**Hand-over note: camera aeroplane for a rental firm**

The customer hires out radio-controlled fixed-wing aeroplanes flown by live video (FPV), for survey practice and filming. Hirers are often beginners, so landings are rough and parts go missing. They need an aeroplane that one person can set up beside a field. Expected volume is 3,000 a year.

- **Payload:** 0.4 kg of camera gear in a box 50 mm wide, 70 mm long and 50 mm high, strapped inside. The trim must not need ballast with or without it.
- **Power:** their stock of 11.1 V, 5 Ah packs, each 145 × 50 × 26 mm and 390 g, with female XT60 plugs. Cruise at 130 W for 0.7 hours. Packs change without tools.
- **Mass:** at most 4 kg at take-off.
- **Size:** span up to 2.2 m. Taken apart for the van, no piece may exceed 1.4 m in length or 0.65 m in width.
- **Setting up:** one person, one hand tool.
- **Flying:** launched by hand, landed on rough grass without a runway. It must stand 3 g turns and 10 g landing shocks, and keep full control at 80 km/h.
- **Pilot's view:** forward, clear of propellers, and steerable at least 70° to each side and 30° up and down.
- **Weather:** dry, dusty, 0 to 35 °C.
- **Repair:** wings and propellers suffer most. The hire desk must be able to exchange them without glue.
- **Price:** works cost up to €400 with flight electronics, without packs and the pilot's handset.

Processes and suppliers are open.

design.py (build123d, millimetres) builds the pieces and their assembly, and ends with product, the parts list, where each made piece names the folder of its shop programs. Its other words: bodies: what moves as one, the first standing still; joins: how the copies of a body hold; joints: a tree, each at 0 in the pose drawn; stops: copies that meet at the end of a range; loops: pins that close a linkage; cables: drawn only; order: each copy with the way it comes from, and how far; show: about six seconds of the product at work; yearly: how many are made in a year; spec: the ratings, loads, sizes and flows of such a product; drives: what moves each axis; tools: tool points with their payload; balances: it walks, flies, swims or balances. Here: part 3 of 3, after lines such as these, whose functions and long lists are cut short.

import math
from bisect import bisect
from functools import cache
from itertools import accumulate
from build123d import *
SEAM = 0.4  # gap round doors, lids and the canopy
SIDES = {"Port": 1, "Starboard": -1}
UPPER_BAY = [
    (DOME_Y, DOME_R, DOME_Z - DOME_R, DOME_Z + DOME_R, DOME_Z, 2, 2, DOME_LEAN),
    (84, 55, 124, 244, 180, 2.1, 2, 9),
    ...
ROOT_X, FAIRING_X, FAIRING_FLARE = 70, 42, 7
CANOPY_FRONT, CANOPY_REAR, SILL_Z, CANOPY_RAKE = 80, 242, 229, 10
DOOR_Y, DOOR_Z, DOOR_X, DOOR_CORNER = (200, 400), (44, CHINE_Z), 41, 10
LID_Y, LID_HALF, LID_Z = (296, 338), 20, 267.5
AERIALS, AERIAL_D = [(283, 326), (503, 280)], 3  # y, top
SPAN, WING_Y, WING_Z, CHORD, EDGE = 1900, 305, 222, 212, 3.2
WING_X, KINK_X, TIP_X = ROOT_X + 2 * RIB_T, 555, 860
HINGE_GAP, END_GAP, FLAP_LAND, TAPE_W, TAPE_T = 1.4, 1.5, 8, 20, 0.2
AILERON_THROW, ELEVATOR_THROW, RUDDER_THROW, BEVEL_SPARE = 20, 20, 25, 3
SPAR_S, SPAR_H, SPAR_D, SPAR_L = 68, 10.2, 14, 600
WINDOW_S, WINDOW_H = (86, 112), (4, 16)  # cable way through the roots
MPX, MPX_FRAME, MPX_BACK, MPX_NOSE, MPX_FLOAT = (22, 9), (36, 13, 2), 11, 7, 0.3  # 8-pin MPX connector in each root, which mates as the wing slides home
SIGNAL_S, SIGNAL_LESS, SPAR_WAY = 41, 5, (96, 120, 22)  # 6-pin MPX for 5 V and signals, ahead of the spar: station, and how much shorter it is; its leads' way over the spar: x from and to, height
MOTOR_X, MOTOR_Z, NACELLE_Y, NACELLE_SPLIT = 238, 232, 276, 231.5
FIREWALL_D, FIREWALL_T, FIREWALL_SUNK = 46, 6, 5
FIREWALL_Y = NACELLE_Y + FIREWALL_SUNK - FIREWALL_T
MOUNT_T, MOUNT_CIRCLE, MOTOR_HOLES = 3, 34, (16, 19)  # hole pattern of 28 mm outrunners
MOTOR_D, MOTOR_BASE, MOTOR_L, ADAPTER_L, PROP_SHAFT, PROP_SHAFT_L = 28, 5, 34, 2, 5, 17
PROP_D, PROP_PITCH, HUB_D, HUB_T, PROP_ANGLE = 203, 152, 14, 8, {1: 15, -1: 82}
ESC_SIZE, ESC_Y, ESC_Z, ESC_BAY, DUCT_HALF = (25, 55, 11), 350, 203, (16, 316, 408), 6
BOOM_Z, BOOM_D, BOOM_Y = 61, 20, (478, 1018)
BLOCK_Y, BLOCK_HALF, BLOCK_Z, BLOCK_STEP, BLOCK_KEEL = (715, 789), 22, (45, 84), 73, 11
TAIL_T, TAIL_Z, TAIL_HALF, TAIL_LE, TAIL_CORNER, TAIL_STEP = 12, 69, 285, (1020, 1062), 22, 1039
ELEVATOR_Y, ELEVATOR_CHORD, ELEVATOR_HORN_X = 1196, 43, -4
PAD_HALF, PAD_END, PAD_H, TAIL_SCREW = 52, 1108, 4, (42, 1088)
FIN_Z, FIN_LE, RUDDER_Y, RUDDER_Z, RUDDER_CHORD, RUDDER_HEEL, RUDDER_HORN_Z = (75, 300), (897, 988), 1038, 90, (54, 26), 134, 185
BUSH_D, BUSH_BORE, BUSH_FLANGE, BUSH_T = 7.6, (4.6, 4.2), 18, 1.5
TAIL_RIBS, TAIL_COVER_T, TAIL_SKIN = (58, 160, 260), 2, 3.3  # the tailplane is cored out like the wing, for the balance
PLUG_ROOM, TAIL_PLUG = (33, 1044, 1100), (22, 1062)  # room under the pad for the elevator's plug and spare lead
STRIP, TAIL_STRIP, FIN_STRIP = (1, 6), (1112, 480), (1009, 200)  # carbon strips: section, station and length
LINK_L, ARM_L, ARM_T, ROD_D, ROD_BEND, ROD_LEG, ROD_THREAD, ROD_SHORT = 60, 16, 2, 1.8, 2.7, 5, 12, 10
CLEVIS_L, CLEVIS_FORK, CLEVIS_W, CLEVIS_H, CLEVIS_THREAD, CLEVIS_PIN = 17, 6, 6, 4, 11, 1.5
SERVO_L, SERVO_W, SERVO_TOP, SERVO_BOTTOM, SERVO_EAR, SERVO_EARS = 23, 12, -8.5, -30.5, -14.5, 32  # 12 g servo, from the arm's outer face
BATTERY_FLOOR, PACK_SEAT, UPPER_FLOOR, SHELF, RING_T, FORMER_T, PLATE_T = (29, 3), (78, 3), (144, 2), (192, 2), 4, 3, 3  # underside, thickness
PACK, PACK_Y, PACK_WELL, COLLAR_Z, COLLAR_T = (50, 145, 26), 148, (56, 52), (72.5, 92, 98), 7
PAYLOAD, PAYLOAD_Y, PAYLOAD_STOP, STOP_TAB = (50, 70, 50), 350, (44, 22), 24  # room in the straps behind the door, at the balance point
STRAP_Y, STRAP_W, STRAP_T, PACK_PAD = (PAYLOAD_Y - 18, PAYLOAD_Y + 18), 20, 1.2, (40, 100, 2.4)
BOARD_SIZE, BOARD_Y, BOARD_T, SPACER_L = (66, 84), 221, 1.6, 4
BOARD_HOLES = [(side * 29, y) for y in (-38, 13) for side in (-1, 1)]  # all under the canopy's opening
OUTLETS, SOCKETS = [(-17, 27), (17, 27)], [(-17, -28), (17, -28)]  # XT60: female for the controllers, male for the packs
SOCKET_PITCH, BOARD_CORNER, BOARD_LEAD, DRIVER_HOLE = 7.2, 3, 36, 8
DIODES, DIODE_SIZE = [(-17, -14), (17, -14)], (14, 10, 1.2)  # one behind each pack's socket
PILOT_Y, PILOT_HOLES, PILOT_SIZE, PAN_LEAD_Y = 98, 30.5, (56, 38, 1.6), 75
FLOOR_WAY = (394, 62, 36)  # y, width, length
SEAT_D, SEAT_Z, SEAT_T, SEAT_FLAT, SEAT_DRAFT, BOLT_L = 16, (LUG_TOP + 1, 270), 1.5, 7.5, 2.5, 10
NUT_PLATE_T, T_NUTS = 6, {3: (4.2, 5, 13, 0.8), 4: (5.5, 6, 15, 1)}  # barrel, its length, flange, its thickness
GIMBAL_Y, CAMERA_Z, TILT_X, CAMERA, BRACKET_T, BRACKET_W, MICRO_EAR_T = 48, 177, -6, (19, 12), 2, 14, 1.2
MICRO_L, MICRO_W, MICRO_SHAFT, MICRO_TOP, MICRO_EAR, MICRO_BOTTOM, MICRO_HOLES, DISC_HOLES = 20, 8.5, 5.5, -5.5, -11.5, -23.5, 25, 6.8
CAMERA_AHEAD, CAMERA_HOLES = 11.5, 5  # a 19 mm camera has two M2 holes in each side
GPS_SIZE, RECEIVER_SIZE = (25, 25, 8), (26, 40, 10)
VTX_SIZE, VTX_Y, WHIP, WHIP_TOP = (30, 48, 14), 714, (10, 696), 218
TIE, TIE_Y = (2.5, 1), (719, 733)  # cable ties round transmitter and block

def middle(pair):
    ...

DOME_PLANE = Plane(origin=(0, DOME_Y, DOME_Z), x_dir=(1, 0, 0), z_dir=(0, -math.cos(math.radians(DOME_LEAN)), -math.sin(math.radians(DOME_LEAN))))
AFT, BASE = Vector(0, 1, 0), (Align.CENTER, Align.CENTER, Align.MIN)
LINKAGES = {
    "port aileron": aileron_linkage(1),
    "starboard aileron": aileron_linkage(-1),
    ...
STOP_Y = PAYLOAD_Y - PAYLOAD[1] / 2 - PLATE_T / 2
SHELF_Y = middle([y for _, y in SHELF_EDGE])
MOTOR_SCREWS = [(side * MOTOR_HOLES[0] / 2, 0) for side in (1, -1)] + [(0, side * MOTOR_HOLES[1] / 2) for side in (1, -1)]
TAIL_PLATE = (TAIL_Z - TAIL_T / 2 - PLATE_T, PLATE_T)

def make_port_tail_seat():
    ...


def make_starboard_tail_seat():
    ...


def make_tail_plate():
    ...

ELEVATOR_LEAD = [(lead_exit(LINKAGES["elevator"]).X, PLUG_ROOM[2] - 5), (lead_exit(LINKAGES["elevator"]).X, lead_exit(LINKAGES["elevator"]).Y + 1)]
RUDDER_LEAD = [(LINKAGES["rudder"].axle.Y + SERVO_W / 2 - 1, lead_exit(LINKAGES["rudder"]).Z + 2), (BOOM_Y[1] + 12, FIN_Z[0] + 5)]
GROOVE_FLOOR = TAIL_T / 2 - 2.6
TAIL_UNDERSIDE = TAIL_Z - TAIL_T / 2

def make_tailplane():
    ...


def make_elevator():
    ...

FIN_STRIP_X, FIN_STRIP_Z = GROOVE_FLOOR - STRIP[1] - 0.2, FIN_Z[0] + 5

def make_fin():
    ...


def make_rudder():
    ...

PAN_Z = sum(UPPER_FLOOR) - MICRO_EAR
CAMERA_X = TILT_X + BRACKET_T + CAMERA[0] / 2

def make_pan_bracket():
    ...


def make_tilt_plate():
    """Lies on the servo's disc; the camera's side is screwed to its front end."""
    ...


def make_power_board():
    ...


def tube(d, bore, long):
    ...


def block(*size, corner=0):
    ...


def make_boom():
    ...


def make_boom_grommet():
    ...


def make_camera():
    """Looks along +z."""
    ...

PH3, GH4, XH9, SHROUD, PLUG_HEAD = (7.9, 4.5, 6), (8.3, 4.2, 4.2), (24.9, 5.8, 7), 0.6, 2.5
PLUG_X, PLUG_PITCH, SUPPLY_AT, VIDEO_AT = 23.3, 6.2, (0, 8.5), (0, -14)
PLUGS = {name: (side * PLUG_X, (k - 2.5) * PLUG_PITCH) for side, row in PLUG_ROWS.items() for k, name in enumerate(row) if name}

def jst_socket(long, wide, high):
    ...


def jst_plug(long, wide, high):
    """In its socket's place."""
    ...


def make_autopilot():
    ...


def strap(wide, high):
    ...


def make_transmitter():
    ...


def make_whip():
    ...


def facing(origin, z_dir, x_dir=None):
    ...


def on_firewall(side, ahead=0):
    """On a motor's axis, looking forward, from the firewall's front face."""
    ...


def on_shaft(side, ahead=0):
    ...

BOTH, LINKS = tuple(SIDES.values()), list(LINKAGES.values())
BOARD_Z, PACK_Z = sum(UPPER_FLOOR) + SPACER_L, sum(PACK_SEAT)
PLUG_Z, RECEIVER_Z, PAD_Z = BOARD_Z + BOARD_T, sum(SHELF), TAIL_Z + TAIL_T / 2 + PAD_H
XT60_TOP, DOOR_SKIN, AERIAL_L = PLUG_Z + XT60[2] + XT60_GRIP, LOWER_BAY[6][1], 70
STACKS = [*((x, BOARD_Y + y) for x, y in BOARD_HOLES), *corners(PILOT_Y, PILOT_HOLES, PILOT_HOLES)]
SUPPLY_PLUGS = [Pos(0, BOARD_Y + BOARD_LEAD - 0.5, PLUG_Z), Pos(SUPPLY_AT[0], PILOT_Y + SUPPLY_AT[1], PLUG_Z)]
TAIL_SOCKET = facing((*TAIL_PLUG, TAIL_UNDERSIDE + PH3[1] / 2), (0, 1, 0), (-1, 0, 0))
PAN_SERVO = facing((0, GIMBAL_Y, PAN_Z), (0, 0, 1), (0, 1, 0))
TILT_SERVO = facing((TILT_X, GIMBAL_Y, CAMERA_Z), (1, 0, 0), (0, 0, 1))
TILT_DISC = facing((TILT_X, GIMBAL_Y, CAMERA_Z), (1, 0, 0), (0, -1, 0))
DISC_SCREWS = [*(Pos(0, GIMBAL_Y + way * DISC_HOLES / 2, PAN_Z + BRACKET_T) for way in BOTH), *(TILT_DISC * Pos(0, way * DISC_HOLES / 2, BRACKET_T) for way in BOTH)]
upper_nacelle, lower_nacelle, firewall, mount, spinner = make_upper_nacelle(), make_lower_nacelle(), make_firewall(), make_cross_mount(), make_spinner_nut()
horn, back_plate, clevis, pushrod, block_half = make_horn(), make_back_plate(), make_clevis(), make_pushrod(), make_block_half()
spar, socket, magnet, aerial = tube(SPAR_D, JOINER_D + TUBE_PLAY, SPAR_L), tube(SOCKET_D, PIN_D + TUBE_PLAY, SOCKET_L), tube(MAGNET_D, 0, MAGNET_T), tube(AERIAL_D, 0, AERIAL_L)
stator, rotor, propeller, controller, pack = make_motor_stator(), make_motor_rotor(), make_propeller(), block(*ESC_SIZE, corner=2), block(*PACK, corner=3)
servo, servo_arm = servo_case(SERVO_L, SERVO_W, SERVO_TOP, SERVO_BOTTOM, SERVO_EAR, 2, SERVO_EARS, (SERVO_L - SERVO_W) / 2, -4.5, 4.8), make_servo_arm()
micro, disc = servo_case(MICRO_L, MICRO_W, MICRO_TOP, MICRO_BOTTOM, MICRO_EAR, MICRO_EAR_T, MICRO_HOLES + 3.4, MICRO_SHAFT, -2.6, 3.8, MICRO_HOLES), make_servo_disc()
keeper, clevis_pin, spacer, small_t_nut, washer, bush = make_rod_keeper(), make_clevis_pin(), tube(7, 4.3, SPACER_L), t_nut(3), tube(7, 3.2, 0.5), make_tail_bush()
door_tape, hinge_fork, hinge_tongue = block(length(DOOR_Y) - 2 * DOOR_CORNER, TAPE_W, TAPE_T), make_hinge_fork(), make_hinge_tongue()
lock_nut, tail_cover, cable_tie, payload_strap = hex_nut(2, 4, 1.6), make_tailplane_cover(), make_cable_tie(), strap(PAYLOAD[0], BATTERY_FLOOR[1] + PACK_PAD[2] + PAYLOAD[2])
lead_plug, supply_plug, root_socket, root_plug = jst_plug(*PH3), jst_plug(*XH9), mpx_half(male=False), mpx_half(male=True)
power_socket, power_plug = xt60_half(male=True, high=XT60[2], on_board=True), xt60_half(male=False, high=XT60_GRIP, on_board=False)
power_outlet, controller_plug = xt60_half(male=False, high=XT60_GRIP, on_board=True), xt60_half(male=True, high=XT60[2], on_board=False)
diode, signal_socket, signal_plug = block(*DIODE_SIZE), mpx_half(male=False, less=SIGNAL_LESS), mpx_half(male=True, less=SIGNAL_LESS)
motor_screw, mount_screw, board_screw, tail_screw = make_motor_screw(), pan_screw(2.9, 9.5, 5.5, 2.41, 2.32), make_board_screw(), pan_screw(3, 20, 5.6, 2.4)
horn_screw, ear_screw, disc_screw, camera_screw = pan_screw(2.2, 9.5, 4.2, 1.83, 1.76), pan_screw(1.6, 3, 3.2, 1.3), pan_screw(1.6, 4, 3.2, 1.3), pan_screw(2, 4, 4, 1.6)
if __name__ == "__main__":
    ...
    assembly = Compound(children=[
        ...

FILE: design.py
        *[on_firewall(side) * mount for side in BOTH],  # Cross mount
        *[on_firewall(side, MOUNT_T) * place * mount_screw for side in BOTH for place in PolarLocations(MOUNT_CIRCLE / 2, 4, 45)],  # Mount screw
        *[on_firewall(side) * Pos(*place) * Rot(180, 0, 0) * motor_screw for side in BOTH for place in MOTOR_SCREWS],  # Motor screw
        *[on_firewall(side, MOUNT_T) * stator for side in BOTH],  # Motor stator
        *[on_shaft(side) * rotor for side in BOTH],  # Motor rotor
        *[on_shaft(side, MOTOR_L + ADAPTER_L) * propeller for side in BOTH],  # Propeller
        *[on_shaft(side, MOTOR_L + ADAPTER_L + HUB_T) * spinner for side in BOTH],  # Spinner nut
        *[Pos(side * MOTOR_X, ESC_Y, ESC_Z) * controller for side in BOTH],  # Speed controller
        facing((0, BOOM_Y[0], BOOM_Z), (0, 1, 0), (1, 0, 0)) * make_boom(),  # Boom-1
        facing((0, BOOM_Y[0], BOOM_Z), (0, 1, 0)) * make_boom_grommet(),  # Boom grommet-1
        Pos(0, middle(BLOCK_Y), BOOM_Z + BOOM_D / 2 - 2) * tube(5.06, 3, 14),  # Lead sleeve-1
        *[Pos(0, middle(BLOCK_Y), 0) * Rot(0, 0, 180 * (side < 0)) * block_half for side in BOTH],  # Boom block
        Location() * make_port_tail_seat(),  # Port tail seat-1
        Location() * make_starboard_tail_seat(),  # Starboard tail seat-1
        Pos(0, 0, TAIL_PLATE[0]) * make_tail_plate(),  # Tail plate-1
        *[Pos(side * TAIL_SCREW[0], TAIL_SCREW[1], TAIL_PLATE[0]) * small_t_nut for side in BOTH],  # Tail nut insert
        *[Pos(side * TAIL_SCREW[0], TAIL_SCREW[1], PAD_Z) * bush for side in BOTH],  # Tail bush
        *[Pos(side * TAIL_SCREW[0], TAIL_SCREW[1], PAD_Z + BUSH_T) * washer for side in BOTH],  # Tail washer
        *[Pos(side * TAIL_SCREW[0], TAIL_SCREW[1], PAD_Z + BUSH_T + 0.5) * tail_screw for side in BOTH],  # Tail screw
        Location() * make_tailplane(),  # Tailplane-1
        Pos(0, TAIL_STRIP[0], TAIL_UNDERSIDE + TAIL_COVER_T) * block(TAIL_STRIP[1], *STRIP),  # Tailplane strip-1
        *[Pos(0, 0, TAIL_UNDERSIDE + TAIL_COVER_T * (side < 0)) * Rot(0, 180 * (side < 0), 0) * tail_cover for side in BOTH],  # Tailplane cover
        Location() * make_elevator(),  # Elevator-1
        Location() * make_fin(),  # Fin-1
        facing((FIN_STRIP_X, FIN_STRIP[0], FIN_STRIP_Z + FIN_STRIP[1] / 2), (1, 0, 0), (0, 0, 1)) * block(FIN_STRIP[1], *STRIP),  # Fin strip-1
        Location() * make_rudder(),  # Rudder-1
        *[plane.location * hinge_fork for link in LINKS for plane in link.forks],  # Hinge fork
        *[plane.location * hinge_tongue for link in LINKS for plane in link.tongues],  # Hinge tongue
        *[link.case.location * servo for link in LINKS],  # Servo
        *[link.arm.location * servo_arm for link in LINKS],  # Servo arm
        *[link.rod.location * pushrod for link in LINKS],  # Pushrod
        *[link.rod.location * keeper for link in LINKS],  # Rod keeper
        *[link.clevis.location * clevis for link in LINKS],  # Clevis
        *[link.clevis.location * clevis_pin for link in LINKS],  # Clevis pin
        *[link.clevis.location * facing((-CLEVIS_L, 0, 0), (-1, 0, 0)) * lock_nut for link in LINKS],  # Clevis lock nut
        *[link.horn.location * horn for link in LINKS],  # Horn
        *[link.back.location * back_plate for link in LINKS],  # Back plate
        *[place * horn_screw for link in LINKS for place in link.screws()],  # Horn screw
        *[place * micro for place in (PAN_SERVO, TILT_SERVO)],  # Camera servo
        *[place * disc for place in (Pos(0, GIMBAL_Y, PAN_Z), TILT_DISC)],  # Camera servo disc
        Pos(0, GIMBAL_Y, PAN_Z) * make_pan_bracket(),  # Pan bracket-1
        TILT_DISC * make_tilt_plate(),  # Tilt plate-1
        facing((CAMERA_X, GIMBAL_Y - CAMERA_AHEAD, CAMERA_Z), (0, -1, 0), (1, 0, 0)) * make_camera(),  # Camera-1
        *[place * disc_screw for place in DISC_SCREWS],  # Disc screw
        *[TILT_SERVO * Pos(MICRO_SHAFT + way * MICRO_HOLES / 2, 0, MICRO_EAR + MICRO_EAR_T) * ear_screw for way in BOTH],  # Ear screw
        *[TILT_DISC * Pos(CAMERA_AHEAD + way * CAMERA_HOLES / 2, 0, 0) * Rot(180, 0, 0) * camera_screw for way in BOTH],  # Camera mount screw
        *[facing((0, PACK_Y, PACK_Z + PACK[1] / 2), (side, 0, 0), (0, 1, 0)) * pack for side in (-1, 1)],  # Battery
        Pos(0, PACK_Y, PACK_SEAT[0]) * strap(2 * PACK[2], PACK_SEAT[1] + PACK[1]),  # Pack strap-1
        Pos(0, STOP_Y + PLATE_T + PACK_PAD[1] / 2, sum(BATTERY_FLOOR)) * block(*PACK_PAD),  # Pack pad-1
        *[Pos(0, y, BATTERY_FLOOR[0]) * payload_strap for y in STRAP_Y],  # Strap
        Pos(0, BOARD_Y, BOARD_Z) * make_power_board(),  # Power board-1
        *[Pos(x, BOARD_Y + y, PLUG_Z) * power_socket for x, y in SOCKETS],  # Power socket
        *[Pos(x, BOARD_Y + y, PLUG_Z) * diode for x, y in DIODES],  # Electronic diode
        *[Pos(x, BOARD_Y + y, XT60_TOP) * Rot(180, 0, 0) * power_plug for x, y in SOCKETS],  # Power plug
        *[Pos(x, BOARD_Y + y, PLUG_Z) * power_outlet for x, y in OUTLETS],  # Power outlet
        *[Pos(x, BOARD_Y + y, XT60_TOP) * Rot(180, 0, 0) * controller_plug for x, y in OUTLETS],  # Controller plug
        SUPPLY_PLUGS[0] * jst_socket(*XH9),  # Supply socket-1
        *[place * supply_plug for place in SUPPLY_PLUGS],  # Supply plug
        Pos(0, PILOT_Y, BOARD_Z) * make_autopilot(),  # Autopilot-1
        *[Pos(x, PILOT_Y + y, PLUG_Z) * lead_plug for x, y in PLUGS.values()],  # Lead plug
        Pos(VIDEO_AT[0], PILOT_Y + VIDEO_AT[1], PLUG_Z) * jst_plug(*GH4),  # Video plug-1
        TAIL_SOCKET * jst_socket(*PH3),  # Tail socket-1
        TAIL_SOCKET * lead_plug,  # Tail plug-1
        *[Pos(x, y, sum(UPPER_FLOOR)) * spacer for x, y in STACKS],  # Spacer
        *[Pos(x, y, PLUG_Z) * board_screw for x, y in STACKS],  # Board screw
        *[Pos(x, y, UPPER_FLOOR[0]) * small_t_nut for x, y in STACKS],  # Board nut
        Pos(0, middle(LID_Y), LID_Z - GPS_SIZE[2]) * block(*GPS_SIZE),  # GPS-1
        Pos(0, SHELF_Y, RECEIVER_Z) * block(*RECEIVER_SIZE, corner=1.5),  # Receiver-1
        *[Pos(0, y, top - AERIAL_L) * aerial for y, top in AERIALS],  # Aerial
        Pos(0, VTX_Y, BLOCK_Z[1]) * make_transmitter(),  # Video transmitter-1
        Pos(*WHIP, BLOCK_Z[1] + VTX_SIZE[2]) * make_whip(),  # Whip aerial-1
        *[Pos(0, y, 0) * cable_tie for y in TIE_Y],  # Cable tie
    ])


# ---------------------------------------------------------------- the product

X, Y, Z = (1, 0, 0), (0, 1, 0), (0, 0, 1)
MX, MY, MZ = (-1, 0, 0), (0, -1, 0), (0, 0, -1)
WHITE, BLACK, CARBON = "#f2f2f0 plastic", "black plastic", "#1c1c1e plastic"


def xyz(point):
    return [round(v, 3) for v in point]


def some(name, *numbers):
    return [f"{name}-{n}" for n in numbers]


def made(name, material, finish, **more):
    return {name: {"folder": name.lower().replace(" ", "_"), "material": material, "finish": finish, **more}}


def bought(name, sold_as, finish, material, grams, **more):
    return {name: {"bought": sold_as, "finish": finish, "material": material, "grams": round(grams, 2), **more}}


def thread(d, pitch, start, end, male=False):
    return {"male": male, "d": d, "pitch": pitch, "from": xyz(start), "to": xyz(end)}


MOTOR, SERVO = "brushless outrunner motor 2216, 1250 rpm/V, 28 A, two ball bearings, M5 shaft", "servo 12 g, 5 V, metal gears, potentiometer, 0.25 N m"
MICRO, HINGE = "micro servo 4 g, 5 V, potentiometer, 0.07 N m, with a tapped aluminium disc", "nylon pin hinge 2.5 x 43, barbed, steel pin"
pieces = {}
for name in ("Port shell", "Starboard shell", "Door", "GPS lid", "Port wing", "Starboard wing", "Spar cover", "Port aileron", "Starboard aileron",
             "Upper nacelle", "Lower nacelle", "Boom block", "Port tail seat", "Starboard tail seat", "Tailplane", "Tailplane cover", "Elevator", "Fin", "Rudder"):
    pieces |= made(name, "foam", WHITE)  # expanded polyolefin (EPO)
for name in ("Canopy tongue", "Magnet strip", "Dome ring", "Battery floor", "Payload stop", "Pack seat", "Upper floor", "Shelf", "Front former", "Rear former", "Pusher firewall", "Nut plate", "Root rib", "Tail plate"):
    pieces |= made(name, "plywood", "plywood")
for entry in (
    made("Canopy", "foam", "#303234 plastic"), made("Dome", "PETG", "#241608 clear"), made("Firewall", "plywood", "black paint"), made("Spar stop", "beech", "beech"),
    made("Wing lug", "PA6", WHITE), made("Bolt seat", "PA6", "dark grey plastic"), made("Tail bush", "PA6", WHITE),
    made("Horn", "PA6", "#d9c520 plastic"), made("Back plate", "PA6", "#d9c520 plastic"),
    made("Clevis", "PA6", BLACK, threads=[thread(2, 0.4, (-CLEVIS_L, 0, 0), (CLEVIS_THREAD - CLEVIS_L, 0, 0))]),
    made("Pushrod", "stainless spring steel 301", "stainless steel", threads=[thread(2, 0.4, (LINK_L - ROD_SHORT - ROD_THREAD, 0, ROD_BEND), (LINK_L - ROD_SHORT, 0, ROD_BEND), True)]),
    made("Cross mount", "aluminium 6061-T6", "black anodised aluminium"), made("Spinner nut", "aluminium 6061-T6", "aluminium"),
    made("Pan bracket", "aluminium 5052-H32", "aluminium"), made("Tilt plate", "aluminium 5052-H32", "aluminium"), made("Power board", "FR4", "green"),
    # The carbon tubes come cut to length, the boom drilled for its lead and notched, and joiner and pin chamfered.
    bought("Boom", "roll-wrapped carbon tube 20 x 18 x 540", CARBON, "carbon fibre", 50), bought("Spar", "roll-wrapped telescopic carbon tube 14 x 12.1 x 600", CARBON, "carbon fibre", 36),
    bought("Joiner", "carbon tube 12 x 10 x 600", CARBON, "carbon fibre", 32), bought("Rear pin", "carbon tube 6 x 4, cut to length", CARBON, "carbon fibre", 7),
    bought("Pin socket", "telescopic carbon tube 8 x 6.1 x 80", CARBON, "carbon fibre", 2.6),
    bought("Tailplane strip", "carbon strip 6 x 1 x 480", CARBON, "carbon fibre", 4.4), bought("Fin strip", "carbon strip 6 x 1 x 200", CARBON, "carbon fibre", 1.8),
    bought("Hinge fork", HINGE, WHITE, "PA6", 0.14), bought("Hinge tongue", HINGE, WHITE, "PA6", 0.11),
    bought("Door hinge", "woven nylon hinge tape 20 x 0.2, with selvedges", "white fabric", "fabric", 0.4, flexible=True),
    bought("Motor stator", MOTOR, "black paint", "aluminium", 42, threads=[thread(3, 0.5, (*p, 0), (*p, MOTOR_BASE - 0.5)) for p in MOTOR_SCREWS]),
    bought("Motor rotor", MOTOR, "black paint", "aluminium", 30, threads=[thread(PROP_SHAFT, 0.8, (0, 0, MOTOR_L + ADAPTER_L + 5), (0, 0, MOTOR_L + ADAPTER_L + PROP_SHAFT_L), True)]),
    bought("Propeller", "propeller 8 x 6", BLACK, "PA6-GF30", 9), bought("Speed controller", "brushless speed controller 40 A, 3S, opto, with low-voltage cut-off", "red plastic", "FR4", 26),
    # Each servo's arm or disc sits on a spline under a centre screw; neither is drawn
    bought("Servo", SERVO, BLACK, "ABS", 11), bought("Servo arm", SERVO, WHITE, "acetal (POM)", 1), bought("Rod keeper", "swing-in keeper clip for 1.8 rod", WHITE, "PA6", 0.1),
    bought("Clevis pin", "knurled pin 1.5 x 6", "stainless steel", "stainless steel 304", 0.08), bought("Boom grommet", "grommet for an 18 bore", "black rubber", "rubber", 1),
    bought("Lead sleeve", "silicone sleeve 5 x 3 x 14", "black silicone", "silicone", 0.2), bought("Pack pad", "self-adhesive hook-and-loop tape 40 x 100, both halves", "black fabric", "fabric", 3),
    bought("Camera servo", MICRO, BLACK, "ABS", 3.7), bought("Camera servo disc", MICRO, "aluminium", "aluminium", 0.6, threads=[thread(1.6, 0.35, (0, way * DISC_HOLES / 2, 0), (0, way * DISC_HOLES / 2, -2.5)) for way in BOTH]),
    bought("Camera", "FPV camera 19 x 19, 5 V 0.6 W", BLACK, "ABS", 8,
           threads=[thread(2, 0.4, (side * CAMERA[0] / 2, 0, way * CAMERA_HOLES / 2), (side * (CAMERA[0] / 2 - 3), 0, way * CAMERA_HOLES / 2)) for side in BOTH for way in BOTH]),
    bought("Battery", "lithium polymer battery 3S 11.1 V 5 Ah 25C, with balance lead", "#23407a plastic", "PVC", 390), bought("Strap", "hook-and-loop strap 20 x 300", "black fabric", "fabric", 3, flexible=True),
    bought("Pack strap", "hook-and-loop strap 20 x 500", "black fabric", "fabric", 5, flexible=True), bought("Cable tie", "cable tie 2.5 x 200, weatherproof", WHITE, "PA6", 0.5, flexible=True),
    bought("Power socket", "XT60 male for boards, 60 A", "yellow plastic", "PA6", 3.3), bought("Power plug", "XT60 female plug, 60 A", "yellow plastic", "PA6", 3.5),
    bought("Power outlet", "XT60 female for boards, 60 A", "yellow plastic", "PA6", 3.5), bought("Controller plug", "XT60 male plug, 60 A", "yellow plastic", "PA6", 3.3),
    bought("Root socket", "MPX 8-pin female connector, 15 A a pin, floating in its frame", "green plastic", "PA6", 4),
    bought("Root plug", "MPX 8-pin male connector, 15 A a pin, floating in its frame", "green plastic", "PA6", 4),
    bought("Signal socket", "MPX 6-pin female connector, floating in its frame", "green plastic", "PA6", 3),
    bought("Signal plug", "MPX 6-pin male connector, floating in its frame", "green plastic", "PA6", 3),
    bought("Electronic diode", "ideal diode circuit 60 A: controller chip and two 40 V, 1 milliohm MOSFETs in parallel", BLACK, "FR4", 0.5),
    bought("Supply socket", "JST XH 9-pin socket for boards, 3 A", WHITE, "PA6", 0.7), bought("Supply plug", "JST XH 9-pin plug, 3 A", WHITE, "PA6", 0.7),
    *(bought(name, "JST PH 3-pin plug, 2 A", WHITE, "PA6", 0.15) for name in ("Lead plug", "Tail plug")), bought("Tail socket", "JST PH 3-pin socket for leads, 2 A", WHITE, "PA6", 0.2),
    bought("Video plug", "JST GH 4-pin plug, 1 A", WHITE, "PA6", 0.1),
    bought("Autopilot", "flight controller board 7 to 17 V 1.5 W, with its own 5 V converter, gyros, barometer and video overlay", "#1d3f9e plastic", "FR4", 18),
    bought("GPS", "GPS module 25 x 25, 5 V 0.25 W", "#c9a06a plastic", "FR4", 13), bought("Receiver", "radio receiver 2.4 GHz, 5 V 0.4 W", BLACK, "ABS", 10),
    bought("Aerial", "receiver aerial 2.4 GHz in a 3 mm tube", "light grey plastic", "PVC", 0.8), bought("Spacer", "nylon spacer 7 x 4.3 x 4", WHITE, "PA6", 0.1),
    bought("Video transmitter", "video transmitter 1.3 GHz, 12 V 3 W", "black paint", "aluminium", 28, threads=[thread(6.35, 0.706, (WHIP[0], WHIP[1] - VTX_Y, VTX_SIZE[2]), (WHIP[0], WHIP[1] - VTX_Y, VTX_SIZE[2] + 6), True)]),
    bought("Whip aerial", "whip aerial 1.3 GHz, SMA", "black rubber", "PVC", 8, threads=[thread(6.35, 0.706, (0, 0, 0), (0, 0, 6.5))]),
    bought("Wing bolt", "nylon pan head screw M4 x 10", BLACK, "PA6", 0.3, threads=[thread(4, 0.7, (0, 0, 0), (0, 0, -BOLT_L), True)]),
    *(bought(name, f"T-nut M{d} x {T_NUTS[d][1]}", "zinc steel", "steel", grams, threads=[thread(d, pitch, (0, 0, T_NUTS[d][1]), (0, 0, -T_NUTS[d][3]))])
      for name, d, pitch, grams in (("Wing nut insert", 4, 0.7, 1.8), ("Tail nut insert", 3, 0.5, 1), ("Board nut", 3, 0.5, 1))),
    # Motor, board, tail and ear screws go in with medium thread lock.
    {name: {"bought": sold_as} for name, sold_as in {
        "Magnet": "MAGNET 6x3", "Mount screw": "TAPPING 2.9x9.5", "Motor screw": "ISO10642 M3x6", "Tail screw": "ISO7045 M3x20", "Tail washer": "ISO7089 M3", "Clevis lock nut": "ISO4032 M2",
        "Horn screw": "TAPPING 2.2x9.5", "Disc screw": "ISO7045 M1.6x4", "Ear screw": "ISO7045 M1.6x3", "Camera mount screw": "ISO7045 M2x4", "Board screw": "ISO7380 M3x8"}.items()},
):
    pieces |= entry

# Each control surface: its copy, what carries it, the numbers of its hinges, and its horn's screws
SURFACES = {"port aileron": ("Port aileron-1", "Port wing-1", range(1, 4), some("Horn screw", 1, 2)),
            "starboard aileron": ("Starboard aileron-1", "Starboard wing-1", range(4, 7), some("Horn screw", 3, 4)),
            "elevator": ("Elevator-1", "Tailplane-1", range(7, 13), some("Horn screw", 5, 6)),
            "rudder": ("Rudder-1", "Fin-1", range(13, 16), some("Horn screw", 7, 8))}
SERVO_RATED, SERVO_PEAK, SERVO_SPEED, PAN_THROW, TILT_THROW, DOOR_OPEN = 0.1, 0.25, 500, 80, 35, 120
bodies, joints, loops, drives = {"airframe": [], "door": ["Door-1", "Magnet-2"]}, [], [], []
stops = [{"joint": "door", "at": 0, "between": ["Door-1", "Port shell-1"]}]

joins = [[a, b, "glue"] for a, others in {
    "Port shell-1": ["Starboard shell-1", "Magnet-1", "Door hinge-1"], "Door-1": ["Magnet-2", "Door hinge-1"],
    "Dome-1": ["Dome ring-1"], "GPS lid-1": ["GPS-1"], "Canopy-1": ["Canopy tongue-1", *some("Magnet", 5, 6)], "Magnet strip-1": some("Magnet", 3, 4),
    "Boom-1": ["Front former-1", "Rear former-1", "Tail plate-1", *some("Boom block", 1, 2)], "Boom block-1": ["Boom block-2"], "Video transmitter-1": some("Boom block", 1, 2),
    "Port tail seat-1": ["Starboard tail seat-1"], "Tail plate-1": [*some("Tail nut insert", 1, 2), "Tail socket-1"], "Nut plate-1": ["Wing nut insert-1"],
    "Tailplane-1": ["Tailplane strip-1", *some("Tailplane cover", 1, 2), *some("Tail bush", 1, 2)], "Battery floor-1": ["Pack pad-1", "Payload stop-1"],
    "Fin-1": ["Fin strip-1"], "Upper floor-1": ["Camera servo-1", *some("Board nut", *range(1, 9))], "Shelf-1": ["Receiver-1"]}.items() for b in others]
joins += [[liner, "Boom-1", "press"] for liner in ("Boom grommet-1", "Lead sleeve-1")]
joins += [[f"Magnet-{n}", f"Magnet-{n + 2}", "magnet"] for n in (3, 4)]
joins += [[strap_copy, "Battery floor-1", "tie"] for strap_copy in some("Strap", 1, 2)] + [["Pack strap-1", held, "tie"] for held in ("Pack seat-1", *some("Battery", 1, 2))]
joins += [[tie, held, "tie"] for tie in some("Cable tie", 1, 2) for held in ("Video transmitter-1", *some("Boom block", 1, 2))]
joins += [[socket, "Power board-1", "solder"] for socket in (*some("Power socket", 1, 2), *some("Electronic diode", 1, 2), *some("Power outlet", 1, 2), "Supply socket-1")]
joins += [[f"{plug}-{n}", f"{socket}-{n}", "press"] for plug, socket in (("Power plug", "Power socket"), ("Controller plug", "Power outlet"), ("Root plug", "Root socket"), ("Signal plug", "Signal socket")) for n in (1, 2)]
joins += [[plug, "Autopilot-1", "press"] for plug in (*some("Lead plug", *range(1, len(PLUGS) + 1)), "Supply plug-2", "Video plug-1")]
joins += [["Supply plug-1", "Supply socket-1", "press"], ["Tail plug-1", "Tail socket-1", "press"]]
for n, (Side, side) in enumerate(SIDES.items(), 1):
    name, shell, wing = Side.lower(), f"{Side} shell-1", f"{Side} wing-1"
    joins += [[a, b, "glue"] for a, others in {
        shell: ["Battery floor-1", "Pack seat-1", "Upper floor-1", "Shelf-1", "Front former-1", "Rear former-1", "Boom-1", "Nut plate-1", "Magnet strip-1", "Pusher firewall-1", "Dome ring-1", "GPS lid-1",
                "Bolt seat-1", *some("Aerial", 1, 2), f"Root rib-{n}"],
        wing: [f"{part}-{n}" for part in ("Spar", "Pin socket", "Wing lug", "Spar cover", "Upper nacelle", "Lower nacelle")] + [f"Root rib-{n + 2}"],
        f"Root rib-{n}": [f"Root socket-{n}", f"Signal socket-{n}"], f"Root rib-{n + 2}": [f"Root plug-{n}", f"Signal plug-{n}"],
        f"Spar-{n}": [f"Spar stop-{n}"], f"Upper nacelle-{n}": [f"Lower nacelle-{n}", f"Firewall-{n}"], f"Lower nacelle-{n}": [f"Firewall-{n}", f"Speed controller-{n}"],
        f"{Side} tail seat-1": ["Boom-1", "Tail plate-1", "Fin-1"]}.items() for b in others]
    bodies[f"{name} propeller"] = [f"Motor rotor-{n}", f"Propeller-{n}", f"Spinner nut-{n}"]
    joints.append({"name": f"{name} propeller", "type": "hinge", "on": "airframe", "moves": f"{name} propeller", "at": xyz(on_shaft(side, MOTOR_L / 2).position), "axis": MY})
    drives.append({"joint": f"{name} propeller", "by": [f"Motor stator-{n}", f"Motor rotor-{n}"], "rated": 0.15, "peak": 0.2, "speed": 66000})
for n, (name, link) in enumerate(LINKAGES.items(), 1):
    surface, carrier, hinges, screws = SURFACES[name]
    axis, forks, tongues = xyz(link.shaft), some("Hinge fork", *hinges), some("Hinge tongue", *hinges)
    bodies |= {name: [surface, f"Horn-{n}", f"Back plate-{n}", *screws, *tongues], f"{name} servo arm": [f"Servo arm-{n}"], f"{name} pushrod": [f"{part}-{n}" for part in ("Pushrod", "Rod keeper", "Clevis", "Clevis pin", "Clevis lock nut")]}
    joins += [[fork, carrier, "glue"] for fork in forks] + [[tongue, surface, "glue"] for tongue in tongues]
    joins += [[f"Servo-{n}", carrier, "glue"], [f"Rod keeper-{n}", f"Pushrod-{n}", "snap"], [f"Clevis pin-{n}", f"Clevis-{n}", "press"]]
    joints += [{"name": name, "type": "hinge", "on": "airframe", "moves": name, "at": xyz(link.forks[1].origin), "axis": axis, "range": [-link.throw, link.throw]},
               {"name": f"{name} servo", "type": "hinge", "on": "airframe", "moves": f"{name} servo arm", "at": xyz(link.axle - link.shaft * 7), "axis": axis},
               {"name": f"{name} pushrod", "type": "hinge", "on": f"{name} servo arm", "moves": f"{name} pushrod", "at": xyz(link.eye - link.shaft * (ARM_T / 2)), "axis": axis}]
    loops.append({"between": [f"{name} pushrod", name], "at": xyz(link.pin), "axis": axis})
    drives.append({"joint": name, "by": [f"Servo-{n}", f"Servo arm-{n}"], "rated": round(SERVO_RATED * link.ratio, 2), "peak": round(SERVO_PEAK * link.ratio, 2), "speed": round(SERVO_SPEED / link.ratio)})
bodies |= {"camera yoke": ["Camera servo disc-1", "Pan bracket-1", "Camera servo-2", *some("Disc screw", 1, 2), *some("Ear screw", 1, 2)],
           "camera": ["Camera servo disc-2", "Tilt plate-1", "Camera-1", *some("Disc screw", 3, 4), *some("Camera mount screw", 1, 2)]}
joints += [{"name": "camera pan", "type": "hinge", "on": "airframe", "moves": "camera yoke", "at": (0, GIMBAL_Y, PAN_Z - 5), "axis": Z, "range": [-PAN_THROW, PAN_THROW]},
           {"name": "camera tilt", "type": "hinge", "on": "camera yoke", "moves": "camera", "at": (TILT_X - 5, GIMBAL_Y, CAMERA_Z), "axis": X, "range": [-TILT_THROW, TILT_THROW]},
           {"name": "door", "type": "hinge", "on": "airframe", "moves": "door", "at": (DOOR_SKIN + TAPE_T / 2, middle(DOOR_Y), DOOR_Z[1]), "axis": MY, "range": [0, DOOR_OPEN],
            "flexes": "Door hinge-1", "holds_by": some("Magnet", 1, 2)}]
drives += [{"joint": name, "by": [f"Camera servo-{n}", f"Camera servo disc-{n}"], "rated": 0.025, "peak": 0.07, "speed": 200} for n, name in enumerate(("camera pan", "camera tilt"), 1)]


def lead(d, finish, *way):
    """A cable through (x, y, z, direction) points, on the airframe unless a body follows."""
    return {"d": d, "finish": finish, "through": [[body[0] if body else "airframe", xyz((x, y, z)), xyz(Vector(direction).normalized())] for x, y, z, direction, *body in way]}


def three_cores(d, *way):
    """A servo lead: return, supply and signal, bunched round one way."""
    cores, ahead, across = {"#3a2a20 plastic": [], "red plastic": [], "#d9731a plastic": []}, Vector(Z), Vector(Y)
    for x, y, z, direction, *body in way:
        before, ahead = ahead, Vector(direction).normalized()
        across -= (before + ahead) * (across.dot(ahead) / (1 + before.dot(ahead)))  # carried round the bend without twist
        for k, points in enumerate(cores.values()):
            points.append((*(Vector(x, y, z) + across.rotate(Axis((0, 0, 0), ahead), 120 * k) * (0.6 * d)), direction, *body))
    return [lead(d, finish, *points) for finish, points in cores.items()]


LANES = {name: (side * 36, 166 + 4 * k) for side, row in ((1, ["port aileron", "port controller", "elevator", "gps", "video"]),
         (-1, ["starboard aileron", "starboard controller", "rudder", "receiver", "servo supply 1", "battery", "servo supply 2"])) for k, name in enumerate(row)}  # x, z beside the packs
ROOT_Z, WAY_Y, WAY_Z = WING_Z + middle(WINDOW_H), WING_Y + WINDOW_S[0], WING_Z + 9


def plug_top(name):
    return PLUGS[name][0], PILOT_Y + PLUGS[name][1], PLUG_Z + PH3[2] + PLUG_HEAD, Z


def past_the_packs(name, start=None):
    """Up out of a plug on the autopilot, outboard, and aft along the wall to the power board's rear screws."""
    (x, z), start = LANES[name], start or plug_top(name)
    side = math.copysign(1, x)
    return start, (start[0] + side * 6, start[1] + 1, z, (side, 0.3, 0)), (x, PACK_Y - 22, z, Y), (x, BOARD_Y + BOARD_HOLES[-1][1] + 6, z, Y)


def down_the_boom(name, x, z, start=None):
    """From the autopilot aft, down through the floor, and in at the boom's mouth."""
    return (*past_the_packs(name, start), (3 * x, 355, LANES[name][1], Y), (x, FLOOR_WAY[0], 150, MZ), (x, FLOOR_WAY[0] + 6, 105, (0, 0.4, -1)), (x, BOOM_Y[0] - 22, z, Y), (x, BOOM_Y[0] + 20, z, Y))


def root_socket_end(side, y):
    return side * (ROOT_X - MPX_BACK), y, ROOT_Z, (side, 0, 0)


def out_the_wing(side, y):
    return (side * (WING_X + MPX_BACK), y, ROOT_Z, (side, 0, 0)), (side * (WING_X + 50), y, WAY_Z, (side, 0, 0))


def over_the_spar(side, root_y, x, y):
    """From the signal connector over the spar at x, and on along the cable way at y."""
    return (side * (WING_X + MPX_BACK), root_y, ROOT_Z, (side, 0, 0)), (side * x, WING_Y + SPAR_S, WING_Z + SPAR_WAY[2] - 2.4, Y), (side * 150, y, WAY_Z, (side, 0, 0))


def into_nacelle(side, y, across):
    x, z, rear = side * (MOTOR_X + across), WAY_Z, ESC_Y + ESC_SIZE[1] / 2
    return (x - side * 16, y, z, (side, 0, 0)), (x - side * 2, y - 1, WING_Z - 1, (side * 0.35, -0.25, -1)), (x, rear, ESC_Z + 4, MY)


# Supply rails
#   11.1 V, two 3S packs in parallel, 45 A at full throttle and 55 A when they are full: XT60 plugs, 12 AWG, to the power board, each through a 60 A fuse and an electronic diode
#   11.1 V, 22 A each and 27 A on full packs: a shunt, a 40 A fuse and a female XT60 on the board, 14 AWG, four pins a pole in the root connector, to the 40 A speed controller
#   in each nacelle; three phase wires to each motor. A shorted controller opens only its own fuse, and servos and autopilot stay live.
#   5 V, 5 A, from the board's converter, for six servos (3.4 A stalled): two pairs of the nine-way supply lead, each with one motor's current signal
#   11.1 V, 0.6 A, fused and filtered on the board: the lead's third pair, with the voltage signal; the autopilot's own converter feeds camera, GPS and
#   receiver, and its video socket the transmitter
# The autopilot gives every servo and controller its pulse, and reads the board's current and voltage signals. In each signal connector aileron and controller
# share a 5 V pin and a return pin, and have a pin each for their pulses. Servos hold their own potentiometers; the motors have no encoder or brake.
# There is no stop button: the radio's arming switch cuts the throttle, and the packs unplug under the canopy.
# Flight packs have no protection chip: the fuses guard against a short, the controllers' cut-off against deep discharge, and they are charged outside.
SERVO_CORE, THIN_CORE = 1, 0.8  # 26 and 30 AWG
cables, PACK_TOP = [], PACK_Z + PACK[1]
for name, side in ((name.lower(), side) for name, side in SIDES.items()):
    link, (socket_x, outlet_y), inlet_y = LINKAGES[f"{name} aileron"], OUTLETS[1], BOARD_Y + SOCKETS[1][1]
    for pole, finish in ((-1, "red silicone"), (1, "black silicone")):
        x, y, lane = side * socket_x + pole * SOCKET_PITCH / 2, WAY_Y + 7 - 2 * pole * side, side * 22 + pole * 2
        cables.append(lead(4, finish, (x, PACK_Y + 18, PACK_TOP, Z), (x, PACK_Y + 33, PACK_TOP + 15, Y), (x, PACK_Y + 48, PACK_TOP - 2, MZ), (x, inlet_y, XT60_TOP, MZ)))
        cables.append(lead(3.2, finish, (x, BOARD_Y + outlet_y, XT60_TOP, Z), (lane, BOARD_Y + outlet_y + 34, 210, Y), (lane, WAY_Y - 24, 212, Y), (side * 44, y, ROOT_Z - 2, (side, 0.2, 0.3)),
                           root_socket_end(side, y)))
        cables.append(lead(3.2, finish, *out_the_wing(side, y), *into_nacelle(side, y, -3 - 3 * pole * side)))
    for across, finish in ((-3, "red silicone"), (0, "yellow silicone"), (3, "black silicone")):
        x, z = side * MOTOR_X + across, MOTOR_Z - FIREWALL_D / 2 + 3
        cables.append(lead(2.3, finish, (x, ESC_Y - ESC_SIZE[1] / 2, ESC_Z + 7.5, MY), (x, ESC_BAY[1] - 4, z, MY), (x, FIREWALL_Y + 1.5, z, MY), (x, FIREWALL_Y - 5.5, MOTOR_Z - MOTOR_D / 2 + 0.6, Z)))
    for plug, root_y, over_x, y in ((f"{name} controller", WING_Y + SIGNAL_S - 3, 109, WAY_Y - 1.5), (f"{name} aileron", WING_Y + SIGNAL_S + 3, 103, WAY_Y + 1.5)):
        x, z = LANES[plug]
        cables += three_cores(SERVO_CORE, *past_the_packs(plug), (x, root_y - 36, z + 4, Y), (x, root_y, 208, Z), root_socket_end(side, root_y))
        end = into_nacelle(side, y, 6) if "controller" in plug else ((side * 640, y, WAY_Z, (side, 0, 0)), (*(link.axle + link.shaft * SERVO_BOTTOM - AFT * 8), (side, 0, 0)))
        cables += three_cores(SERVO_CORE, *over_the_spar(side, root_y, over_x, y), *end)
for k, plug in enumerate(("servo supply 1", "battery", "servo supply 2")):
    x, z, top, board_end = 7.5 * (k - 1), LANES[plug][1], PLUG_Z + XH9[2] + PLUG_HEAD, SUPPLY_PLUGS[0].position.Y
    way = past_the_packs(plug, (x, PILOT_Y + SUPPLY_AT[1], top, Z))
    cables += three_cores(SERVO_CORE, *way[:2], (-28, PILOT_Y + 14, z, (-1, 0.6, 0)), *way[2:], (-22, board_end + 14, z, X), (x, board_end + 4, z - 10, (0, -0.4, -1)), (x, board_end, top, MZ))
(slot_x, slot_y), (servo_x, servo_y) = ELEVATOR_LEAD
groove_z, groove_x, plug_z = TAIL_Z + GROOVE_FLOOR + 1.4, GROOVE_FLOOR + 1.4, TAIL_SOCKET.position.Z
rudder_way = (0, RUDDER_LEAD[0][0] - RUDDER_LEAD[1][0], RUDDER_LEAD[0][1] - RUDDER_LEAD[1][1])
rudder_turn, video_top = Vector(groove_x, *RUDDER_LEAD[1]) + Vector(rudder_way) * 0.3, (VIDEO_AT[0], PILOT_Y + VIDEO_AT[1], PLUG_Z + GH4[2] + PLUG_HEAD, Z)
cables += [
    *three_cores(SERVO_CORE, *down_the_boom("elevator", 3, BOOM_Z - 3), (-2, BOOM_Y[1] - 4, BOOM_Z - 2, Y), (0, TAIL_STEP - 4, plug_z + 1, Y), (2, PLUG_ROOM[1] + 2, plug_z + 1, (0.4, 1, 0)),
                 (TAIL_PLUG[0] - 7, TAIL_PLUG[1] - 9, plug_z, X), (*TAIL_PLUG, plug_z, Y)),
    # A loop in the plug's room lets the tailplane be lifted for unplugging.
    *three_cores(SERVO_CORE, (TAIL_PLUG[0], TAIL_PLUG[1] + PH3[2] + PLUG_HEAD, plug_z, Y), (TAIL_PLUG[0] - 8, TAIL_PLUG[1] + 16, plug_z + 2, MX), (-12, PLUG_ROOM[1] + 14, plug_z + 4, MX),
                 (-26, PLUG_ROOM[1] + 28, plug_z + 4, Y), (-10, slot_y - 8, plug_z + 5, X), (slot_x - 9, slot_y - 10, plug_z + 6, X), (slot_x, slot_y + 1, groove_z, Y), (servo_x, servo_y - 1, groove_z, Y)),
    *three_cores(SERVO_CORE, *down_the_boom("rudder", -3, BOOM_Z), (4, BOOM_Y[1] - 2, BOOM_Z + 2, Y), (8.3, BOOM_Y[1] + 8, FIN_Z[0], Z), (8, BOOM_Y[1] + 5, FIN_Z[0] + 14, rudder_way),
                 (*(rudder_turn + Vector(rudder_way) * 0.15), rudder_way), (groove_x, *RUDDER_LEAD[0], rudder_way)),
    *three_cores(THIN_CORE, *down_the_boom("video", 0, BOOM_Z + 3, video_top), (0, middle(BLOCK_Y) - 9, BOOM_Z + 1, Y), (0, middle(BLOCK_Y), BOOM_Z + 9, Z), (0, middle(BLOCK_Y), BLOCK_Z[1], Z),
                 (0, VTX_Y + VTX_SIZE[1] / 2, BLOCK_Z[1] + 8, MY)),
    *three_cores(THIN_CORE, *past_the_packs("receiver"), (-30, SHELF_Y - 54, RECEIVER_Z - 6, (0.6, 1, 0.6)), (-6, SHELF_Y - RECEIVER_SIZE[1] / 2, RECEIVER_Z + 5, Y)),
    *three_cores(THIN_CORE, *past_the_packs("gps"), (34, LID_Y[0] - 14, 215, (-0.2, 0.6, 1)), (5, middle(LID_Y), LID_Z - GPS_SIZE[2], Z)),
    lead(1.2, "grey plastic", (0, SHELF_Y - RECEIVER_SIZE[1] / 2, RECEIVER_Z + 7, MY), (0, AERIALS[0][0], 228, Z), (0, AERIALS[0][0], AERIALS[0][1] - AERIAL_L, Z)),
    lead(1.2, "grey plastic", (0, SHELF_Y + RECEIVER_SIZE[1] / 2, RECEIVER_Z + 5, Y), (0, AERIALS[1][0] - 14, RECEIVER_Z + 2, Y), (0, AERIALS[1][0], AERIALS[1][1] - AERIAL_L, Z)),
    *three_cores(THIN_CORE, plug_top("pan"), (17, 86, 168, (-1, -0.6, 0)), (3, PAN_LEAD_Y + 2, 156, (-0.4, -0.3, -1)), (0, PAN_LEAD_Y, 145, MZ), (0, GIMBAL_Y + MICRO_SHAFT + MICRO_L / 2, 140.5, MY)),
    # The tilt servo's and the camera's leads leave the yoke next to the pan axis, and then hang in a loop.
    *three_cores(THIN_CORE, plug_top("tilt"), (-24, 98, 192, (0, 0.5, 1)), (-12, 96, 214, (0.5, -1, 0)), (-2, 70, 211, (0, -1, -0.1)), (-4, GIMBAL_Y + 2, 204, (-1, -0.3, -0.3), "camera yoke"),
                 (-20, GIMBAL_Y + 9, 197, (-1, 0.3, -1), "camera yoke"), (TILT_X + MICRO_BOTTOM + 3, GIMBAL_Y + MICRO_W / 2, CAMERA_Z + 11, MY, "camera yoke")),
    *three_cores(THIN_CORE, plug_top("camera"), (24, 98, 192, (0, 0.5, 1)), (14, 96, 212, (-0.5, -1, 0)), (8, 70, 206, (0, -1, -0.6)), (CAMERA_X + 2, GIMBAL_Y + 6, CAMERA_Z + 12, MZ, "camera yoke"),
                 (CAMERA_X + 2, GIMBAL_Y - CAMERA_AHEAD + CAMERA[1] / 2, CAMERA_Z + 2, MY, "camera")),
]


def put(copies, way=None, travel=30, **more):
    return {"put": [copies] if isinstance(copies, str) else copies, **({"from": xyz(way), "travel": travel} if way else {}), **more}


def group(name, *steps):
    return {"group": name, "steps": list(steps)}


def stack(board, numbers):
    return put(some("Board nut", *numbers), MZ), put(some("Spacer", *numbers), Z), put(board, Z), put(some("Board screw", *numbers), Z)


def linkage_steps(name):
    """The hinges are glued into the surface, and with it into their carrier. The linkage is built aside; surface and carrier then take it in one move."""
    n, link, (surface, _, hinges, screws) = list(LINKAGES).index(name) + 1, LINKAGES[name], SURFACES[name]
    aside = [group(f"hinged {name}", put(surface), *(put([f"Hinge fork-{k}", f"Hinge tongue-{k}"], -link.tongues[0].z_dir) for k in hinges)),
             group(f"{name} rod", put(f"Pushrod-{n}"), put(f"Clevis lock nut-{n}", link.rod.x_dir), put(f"Clevis-{n}", link.rod.x_dir), put(f"Horn-{n}", link.rod.x_dir), put(f"Clevis pin-{n}", link.shaft, 10)),
             group(f"{name} linkage", put([f"Servo-{n}", f"Servo arm-{n}"]), put(f"@{name} rod", link.shaft, 15),
                   put(f"Rod keeper-{n}", turn={"at": xyz(link.eye), "axis": xyz(link.shaft), "angle": -35}, path=[xyz(link.shaft * -4), xyz(link.out * 20)]))]
    return aside, [put(f"@hinged {name}", -link.forks[0].z_dir, 90), put(f"@{name} linkage", link.out, 50), put(f"Back plate-{n}", -link.out), put(screws, link.out)]


order = [
    group("camera", put("Tilt plate-1"), put("Camera-1", X), put(some("Camera mount screw", 1, 2), MX)),
    group("board", put("Power board-1"), put([*some("Power socket", 1, 2), *some("Electronic diode", 1, 2), *some("Power outlet", 1, 2), "Supply socket-1"], Z)),
    group("upper tray", put("Upper floor-1"), put(["Camera servo-1", "Camera servo disc-1"], Z), put("Pan bracket-1", Z), put(some("Disc screw", 1, 2), Z),
          put(["Camera servo-2", "Camera servo disc-2"], X), put(some("Ear screw", 1, 2), X), put("@camera", X), put(some("Disc screw", 3, 4), X),
          *stack("Autopilot-1", (5, 6, 7, 8)), *stack("@board", (1, 2, 3, 4))),
    group("lower tray", put("Battery floor-1"), put(["Payload stop-1", "Pack pad-1"], Z), put(some("Strap", 1, 2), in_place="threaded")),
    group("shelf", put("Shelf-1"), put("Receiver-1", Z)),
    group("nut plate", put("Nut plate-1"), put("Wing nut insert-1", MZ)),
    group("magnet strip", put("Magnet strip-1"), put(some("Magnet", 3, 4), Z)),
    group("boom", put("Boom-1"), put("Rear former-1", MY, 100), put("Front former-1", MY), put("Boom grommet-1", MY), put("Lead sleeve-1", Z)),
    group("door", put("Door-1"), put("Magnet-2", MX)),
    group("lid", put("GPS lid-1"), put("GPS-1", MZ)),
    group("canopy", put("Canopy-1"), put(["Canopy tongue-1", *some("Magnet", 5, 6)], MZ)),
    group("tail plate", put("Tail plate-1"), put(some("Tail nut insert", 1, 2), MZ), put("Tail socket-1", Z)),
]
for name, carrier, let_in, way in (("elevator", "Tailplane-1", ["Tailplane strip-1", *some("Tailplane cover", 1, 2)], MZ), ("rudder", "Fin-1", ["Fin strip-1"], X)):
    aside, steps = linkage_steps(name)
    order += [*aside, group(carrier[:-2].lower(), put(carrier), *(put(part, way) for part in let_in), *steps)]
for n, (Side, side) in enumerate(SIDES.items(), 1):
    name, (aside, steps) = Side.lower(), linkage_steps(f"{Side.lower()} aileron")
    order += [*aside, group(f"{name} spar", put(f"Spar-{n}"), put(f"Spar stop-{n}", (-side, 0, 0), 260)),
              group(f"{name} pod rib", put(f"Root rib-{n}"), put([f"Root socket-{n}", f"Signal socket-{n}"], (-side, 0, 0))),
              group(f"{name} wing rib", put(f"Root rib-{n + 2}"), put([f"Root plug-{n}", f"Signal plug-{n}"], (side, 0, 0))),
              group(f"{name} shell", put(f"{Side} shell-1"), put(f"@{name} pod rib", (side, 0, 0))),
              group(f"{name} lower nacelle", put(f"Lower nacelle-{n}"), put(f"Speed controller-{n}", Z, 40)),
              group(f"{name} motor", put([f"Motor stator-{n}", f"Motor rotor-{n}"]), put(f"Cross mount-{n}", Y), put(some("Motor screw", *range(4 * n - 3, 4 * n + 1)), Y)),
              group(f"{name} wing", put(f"{Side} wing-1"), put(f"@{name} spar", MZ), put([f"Pin socket-{n}", f"Wing lug-{n}"], MZ), put(f"@{name} wing rib", (-side, 0, 0), 110),
                    put(f"Spar cover-{n}", MZ), *steps, put(f"@{name} lower nacelle", MZ, 60), put(f"Upper nacelle-{n}", Z, 60), put(f"Firewall-{n}", MY),
                    put(f"@{name} motor", MY), put(some("Mount screw", *range(4 * n - 3, 4 * n + 1)), MY, 60))]
CANOPY_PIVOT = (0, CANOPY_FRONT + SEAM, UPPER_BAY[1][3])
order += [
    # A jig holds plates and boom square in the starboard shell until their glue has set; the leads are laid and the packs' strap threaded while the pod is open.
    put("@starboard shell"), *(put(plate, X, 130) for plate in ("@lower tray", "Pack seat-1", "@upper tray", "@shelf", "@nut plate", "@magnet strip", "@boom")),
    put("Pack strap-1", in_place="threaded"), put(some("Aerial", 1, 2), X), put("@port shell", X, 130), put("Pusher firewall-1", Y), put(["@lid", "Bolt seat-1"], Z, 50),
    put("Dome ring-1", DOME_PLANE.z_dir, 60), put("Dome-1", DOME_PLANE.z_dir, 60), put("Magnet-1", X),
    put([*some("Controller plug", 1, 2), *some("Supply plug", 1, 2), "Video plug-1", *some("Lead plug", *range(1, len(PLUGS) + 1))], Z, 15),
    put("Boom block-1", X), put("Boom block-2", MX), put("Video transmitter-1", Z), put(some("Cable tie", 1, 2), in_place="tied"), put("Whip aerial-1", Z),
    put("@tail plate", Y, 90), put("Starboard tail seat-1", MX, 70), put("Port tail seat-1", X, 70), put("Tail plug-1", Y, 10),
    put("@tailplane", Z, 50), put(some("Tail bush", 1, 2), Z), put(some("Tail washer", 1, 2), Z), put(some("Tail screw", 1, 2), Z), put("@fin", Z),
    put(["Joiner-1", "Rear pin-1"], X, 400), put("@port wing", X, 260), put("@starboard wing", MX, 260), put("Wing bolt-1", Z, 60),
    put("Battery-1", Z, 190), put("Battery-2", Z, 190), put(some("Power plug", 1, 2), Z, 15),
    put("@door", X), put("Door hinge-1", X),
    {"put": ["@canopy"], "turn": {"at": CANOPY_PIVOT, "axis": X, "angle": 20}, "path": [[0, 16, 2], [0, 0, 60]]},
    put(some("Propeller", 1, 2), MY), put(some("Spinner nut", 1, 2), MY),
]


def flying(turns, seconds, roll=0, pitch=0, yaw=0, pan=0, tilt=0):
    return {"move": {"port propeller": 360 * turns, "starboard propeller": 360 * turns, "port aileron": roll, "starboard aileron": roll, "elevator": pitch, "rudder": yaw,
                     "camera pan": pan, "camera tilt": tilt}, "seconds": seconds, "steady": True}


product = {
    "name": "Twin-motor fixed-wing FPV aeroplane (UAV)",
    "yearly": 3000,
    "pieces": pieces, "bodies": bodies, "joins": joins, "joints": joints, "stops": stops, "loops": loops, "drives": drives, "cables": cables, "order": order,
    "tools": [{"on": "Battery floor-1", "at": (0, PAYLOAD_Y, sum(BATTERY_FLOOR)), "payload_kg": 0.4}],  # camera gear, strapped down behind the door
    "balances": True,
    "show": [flying(2, 1, pitch=ELEVATOR_THROW), flying(6, 1.2, AILERON_THROW, 6, RUDDER_THROW, PAN_THROW, 15), flying(12, 1.8, -AILERON_THROW, 6, -RUDDER_THROW, -PAN_THROW, TILT_THROW),
             flying(16, 1.2, pitch=-ELEVATOR_THROW, tilt=-TILT_THROW), flying(18, 0.8)],
    # It balances at 32% of the root chord, and at 31% with the payload: its range is 27 to 33%, and its neutral point lies near 58%.
    "spec": {"grams": 2600, "size": [SPAN, ELEVATOR_Y + ELEVATOR_CHORD, None], "volts": 11.1, "watts": 130, "run_hours": 0.7, "use": "outdoor"},
}
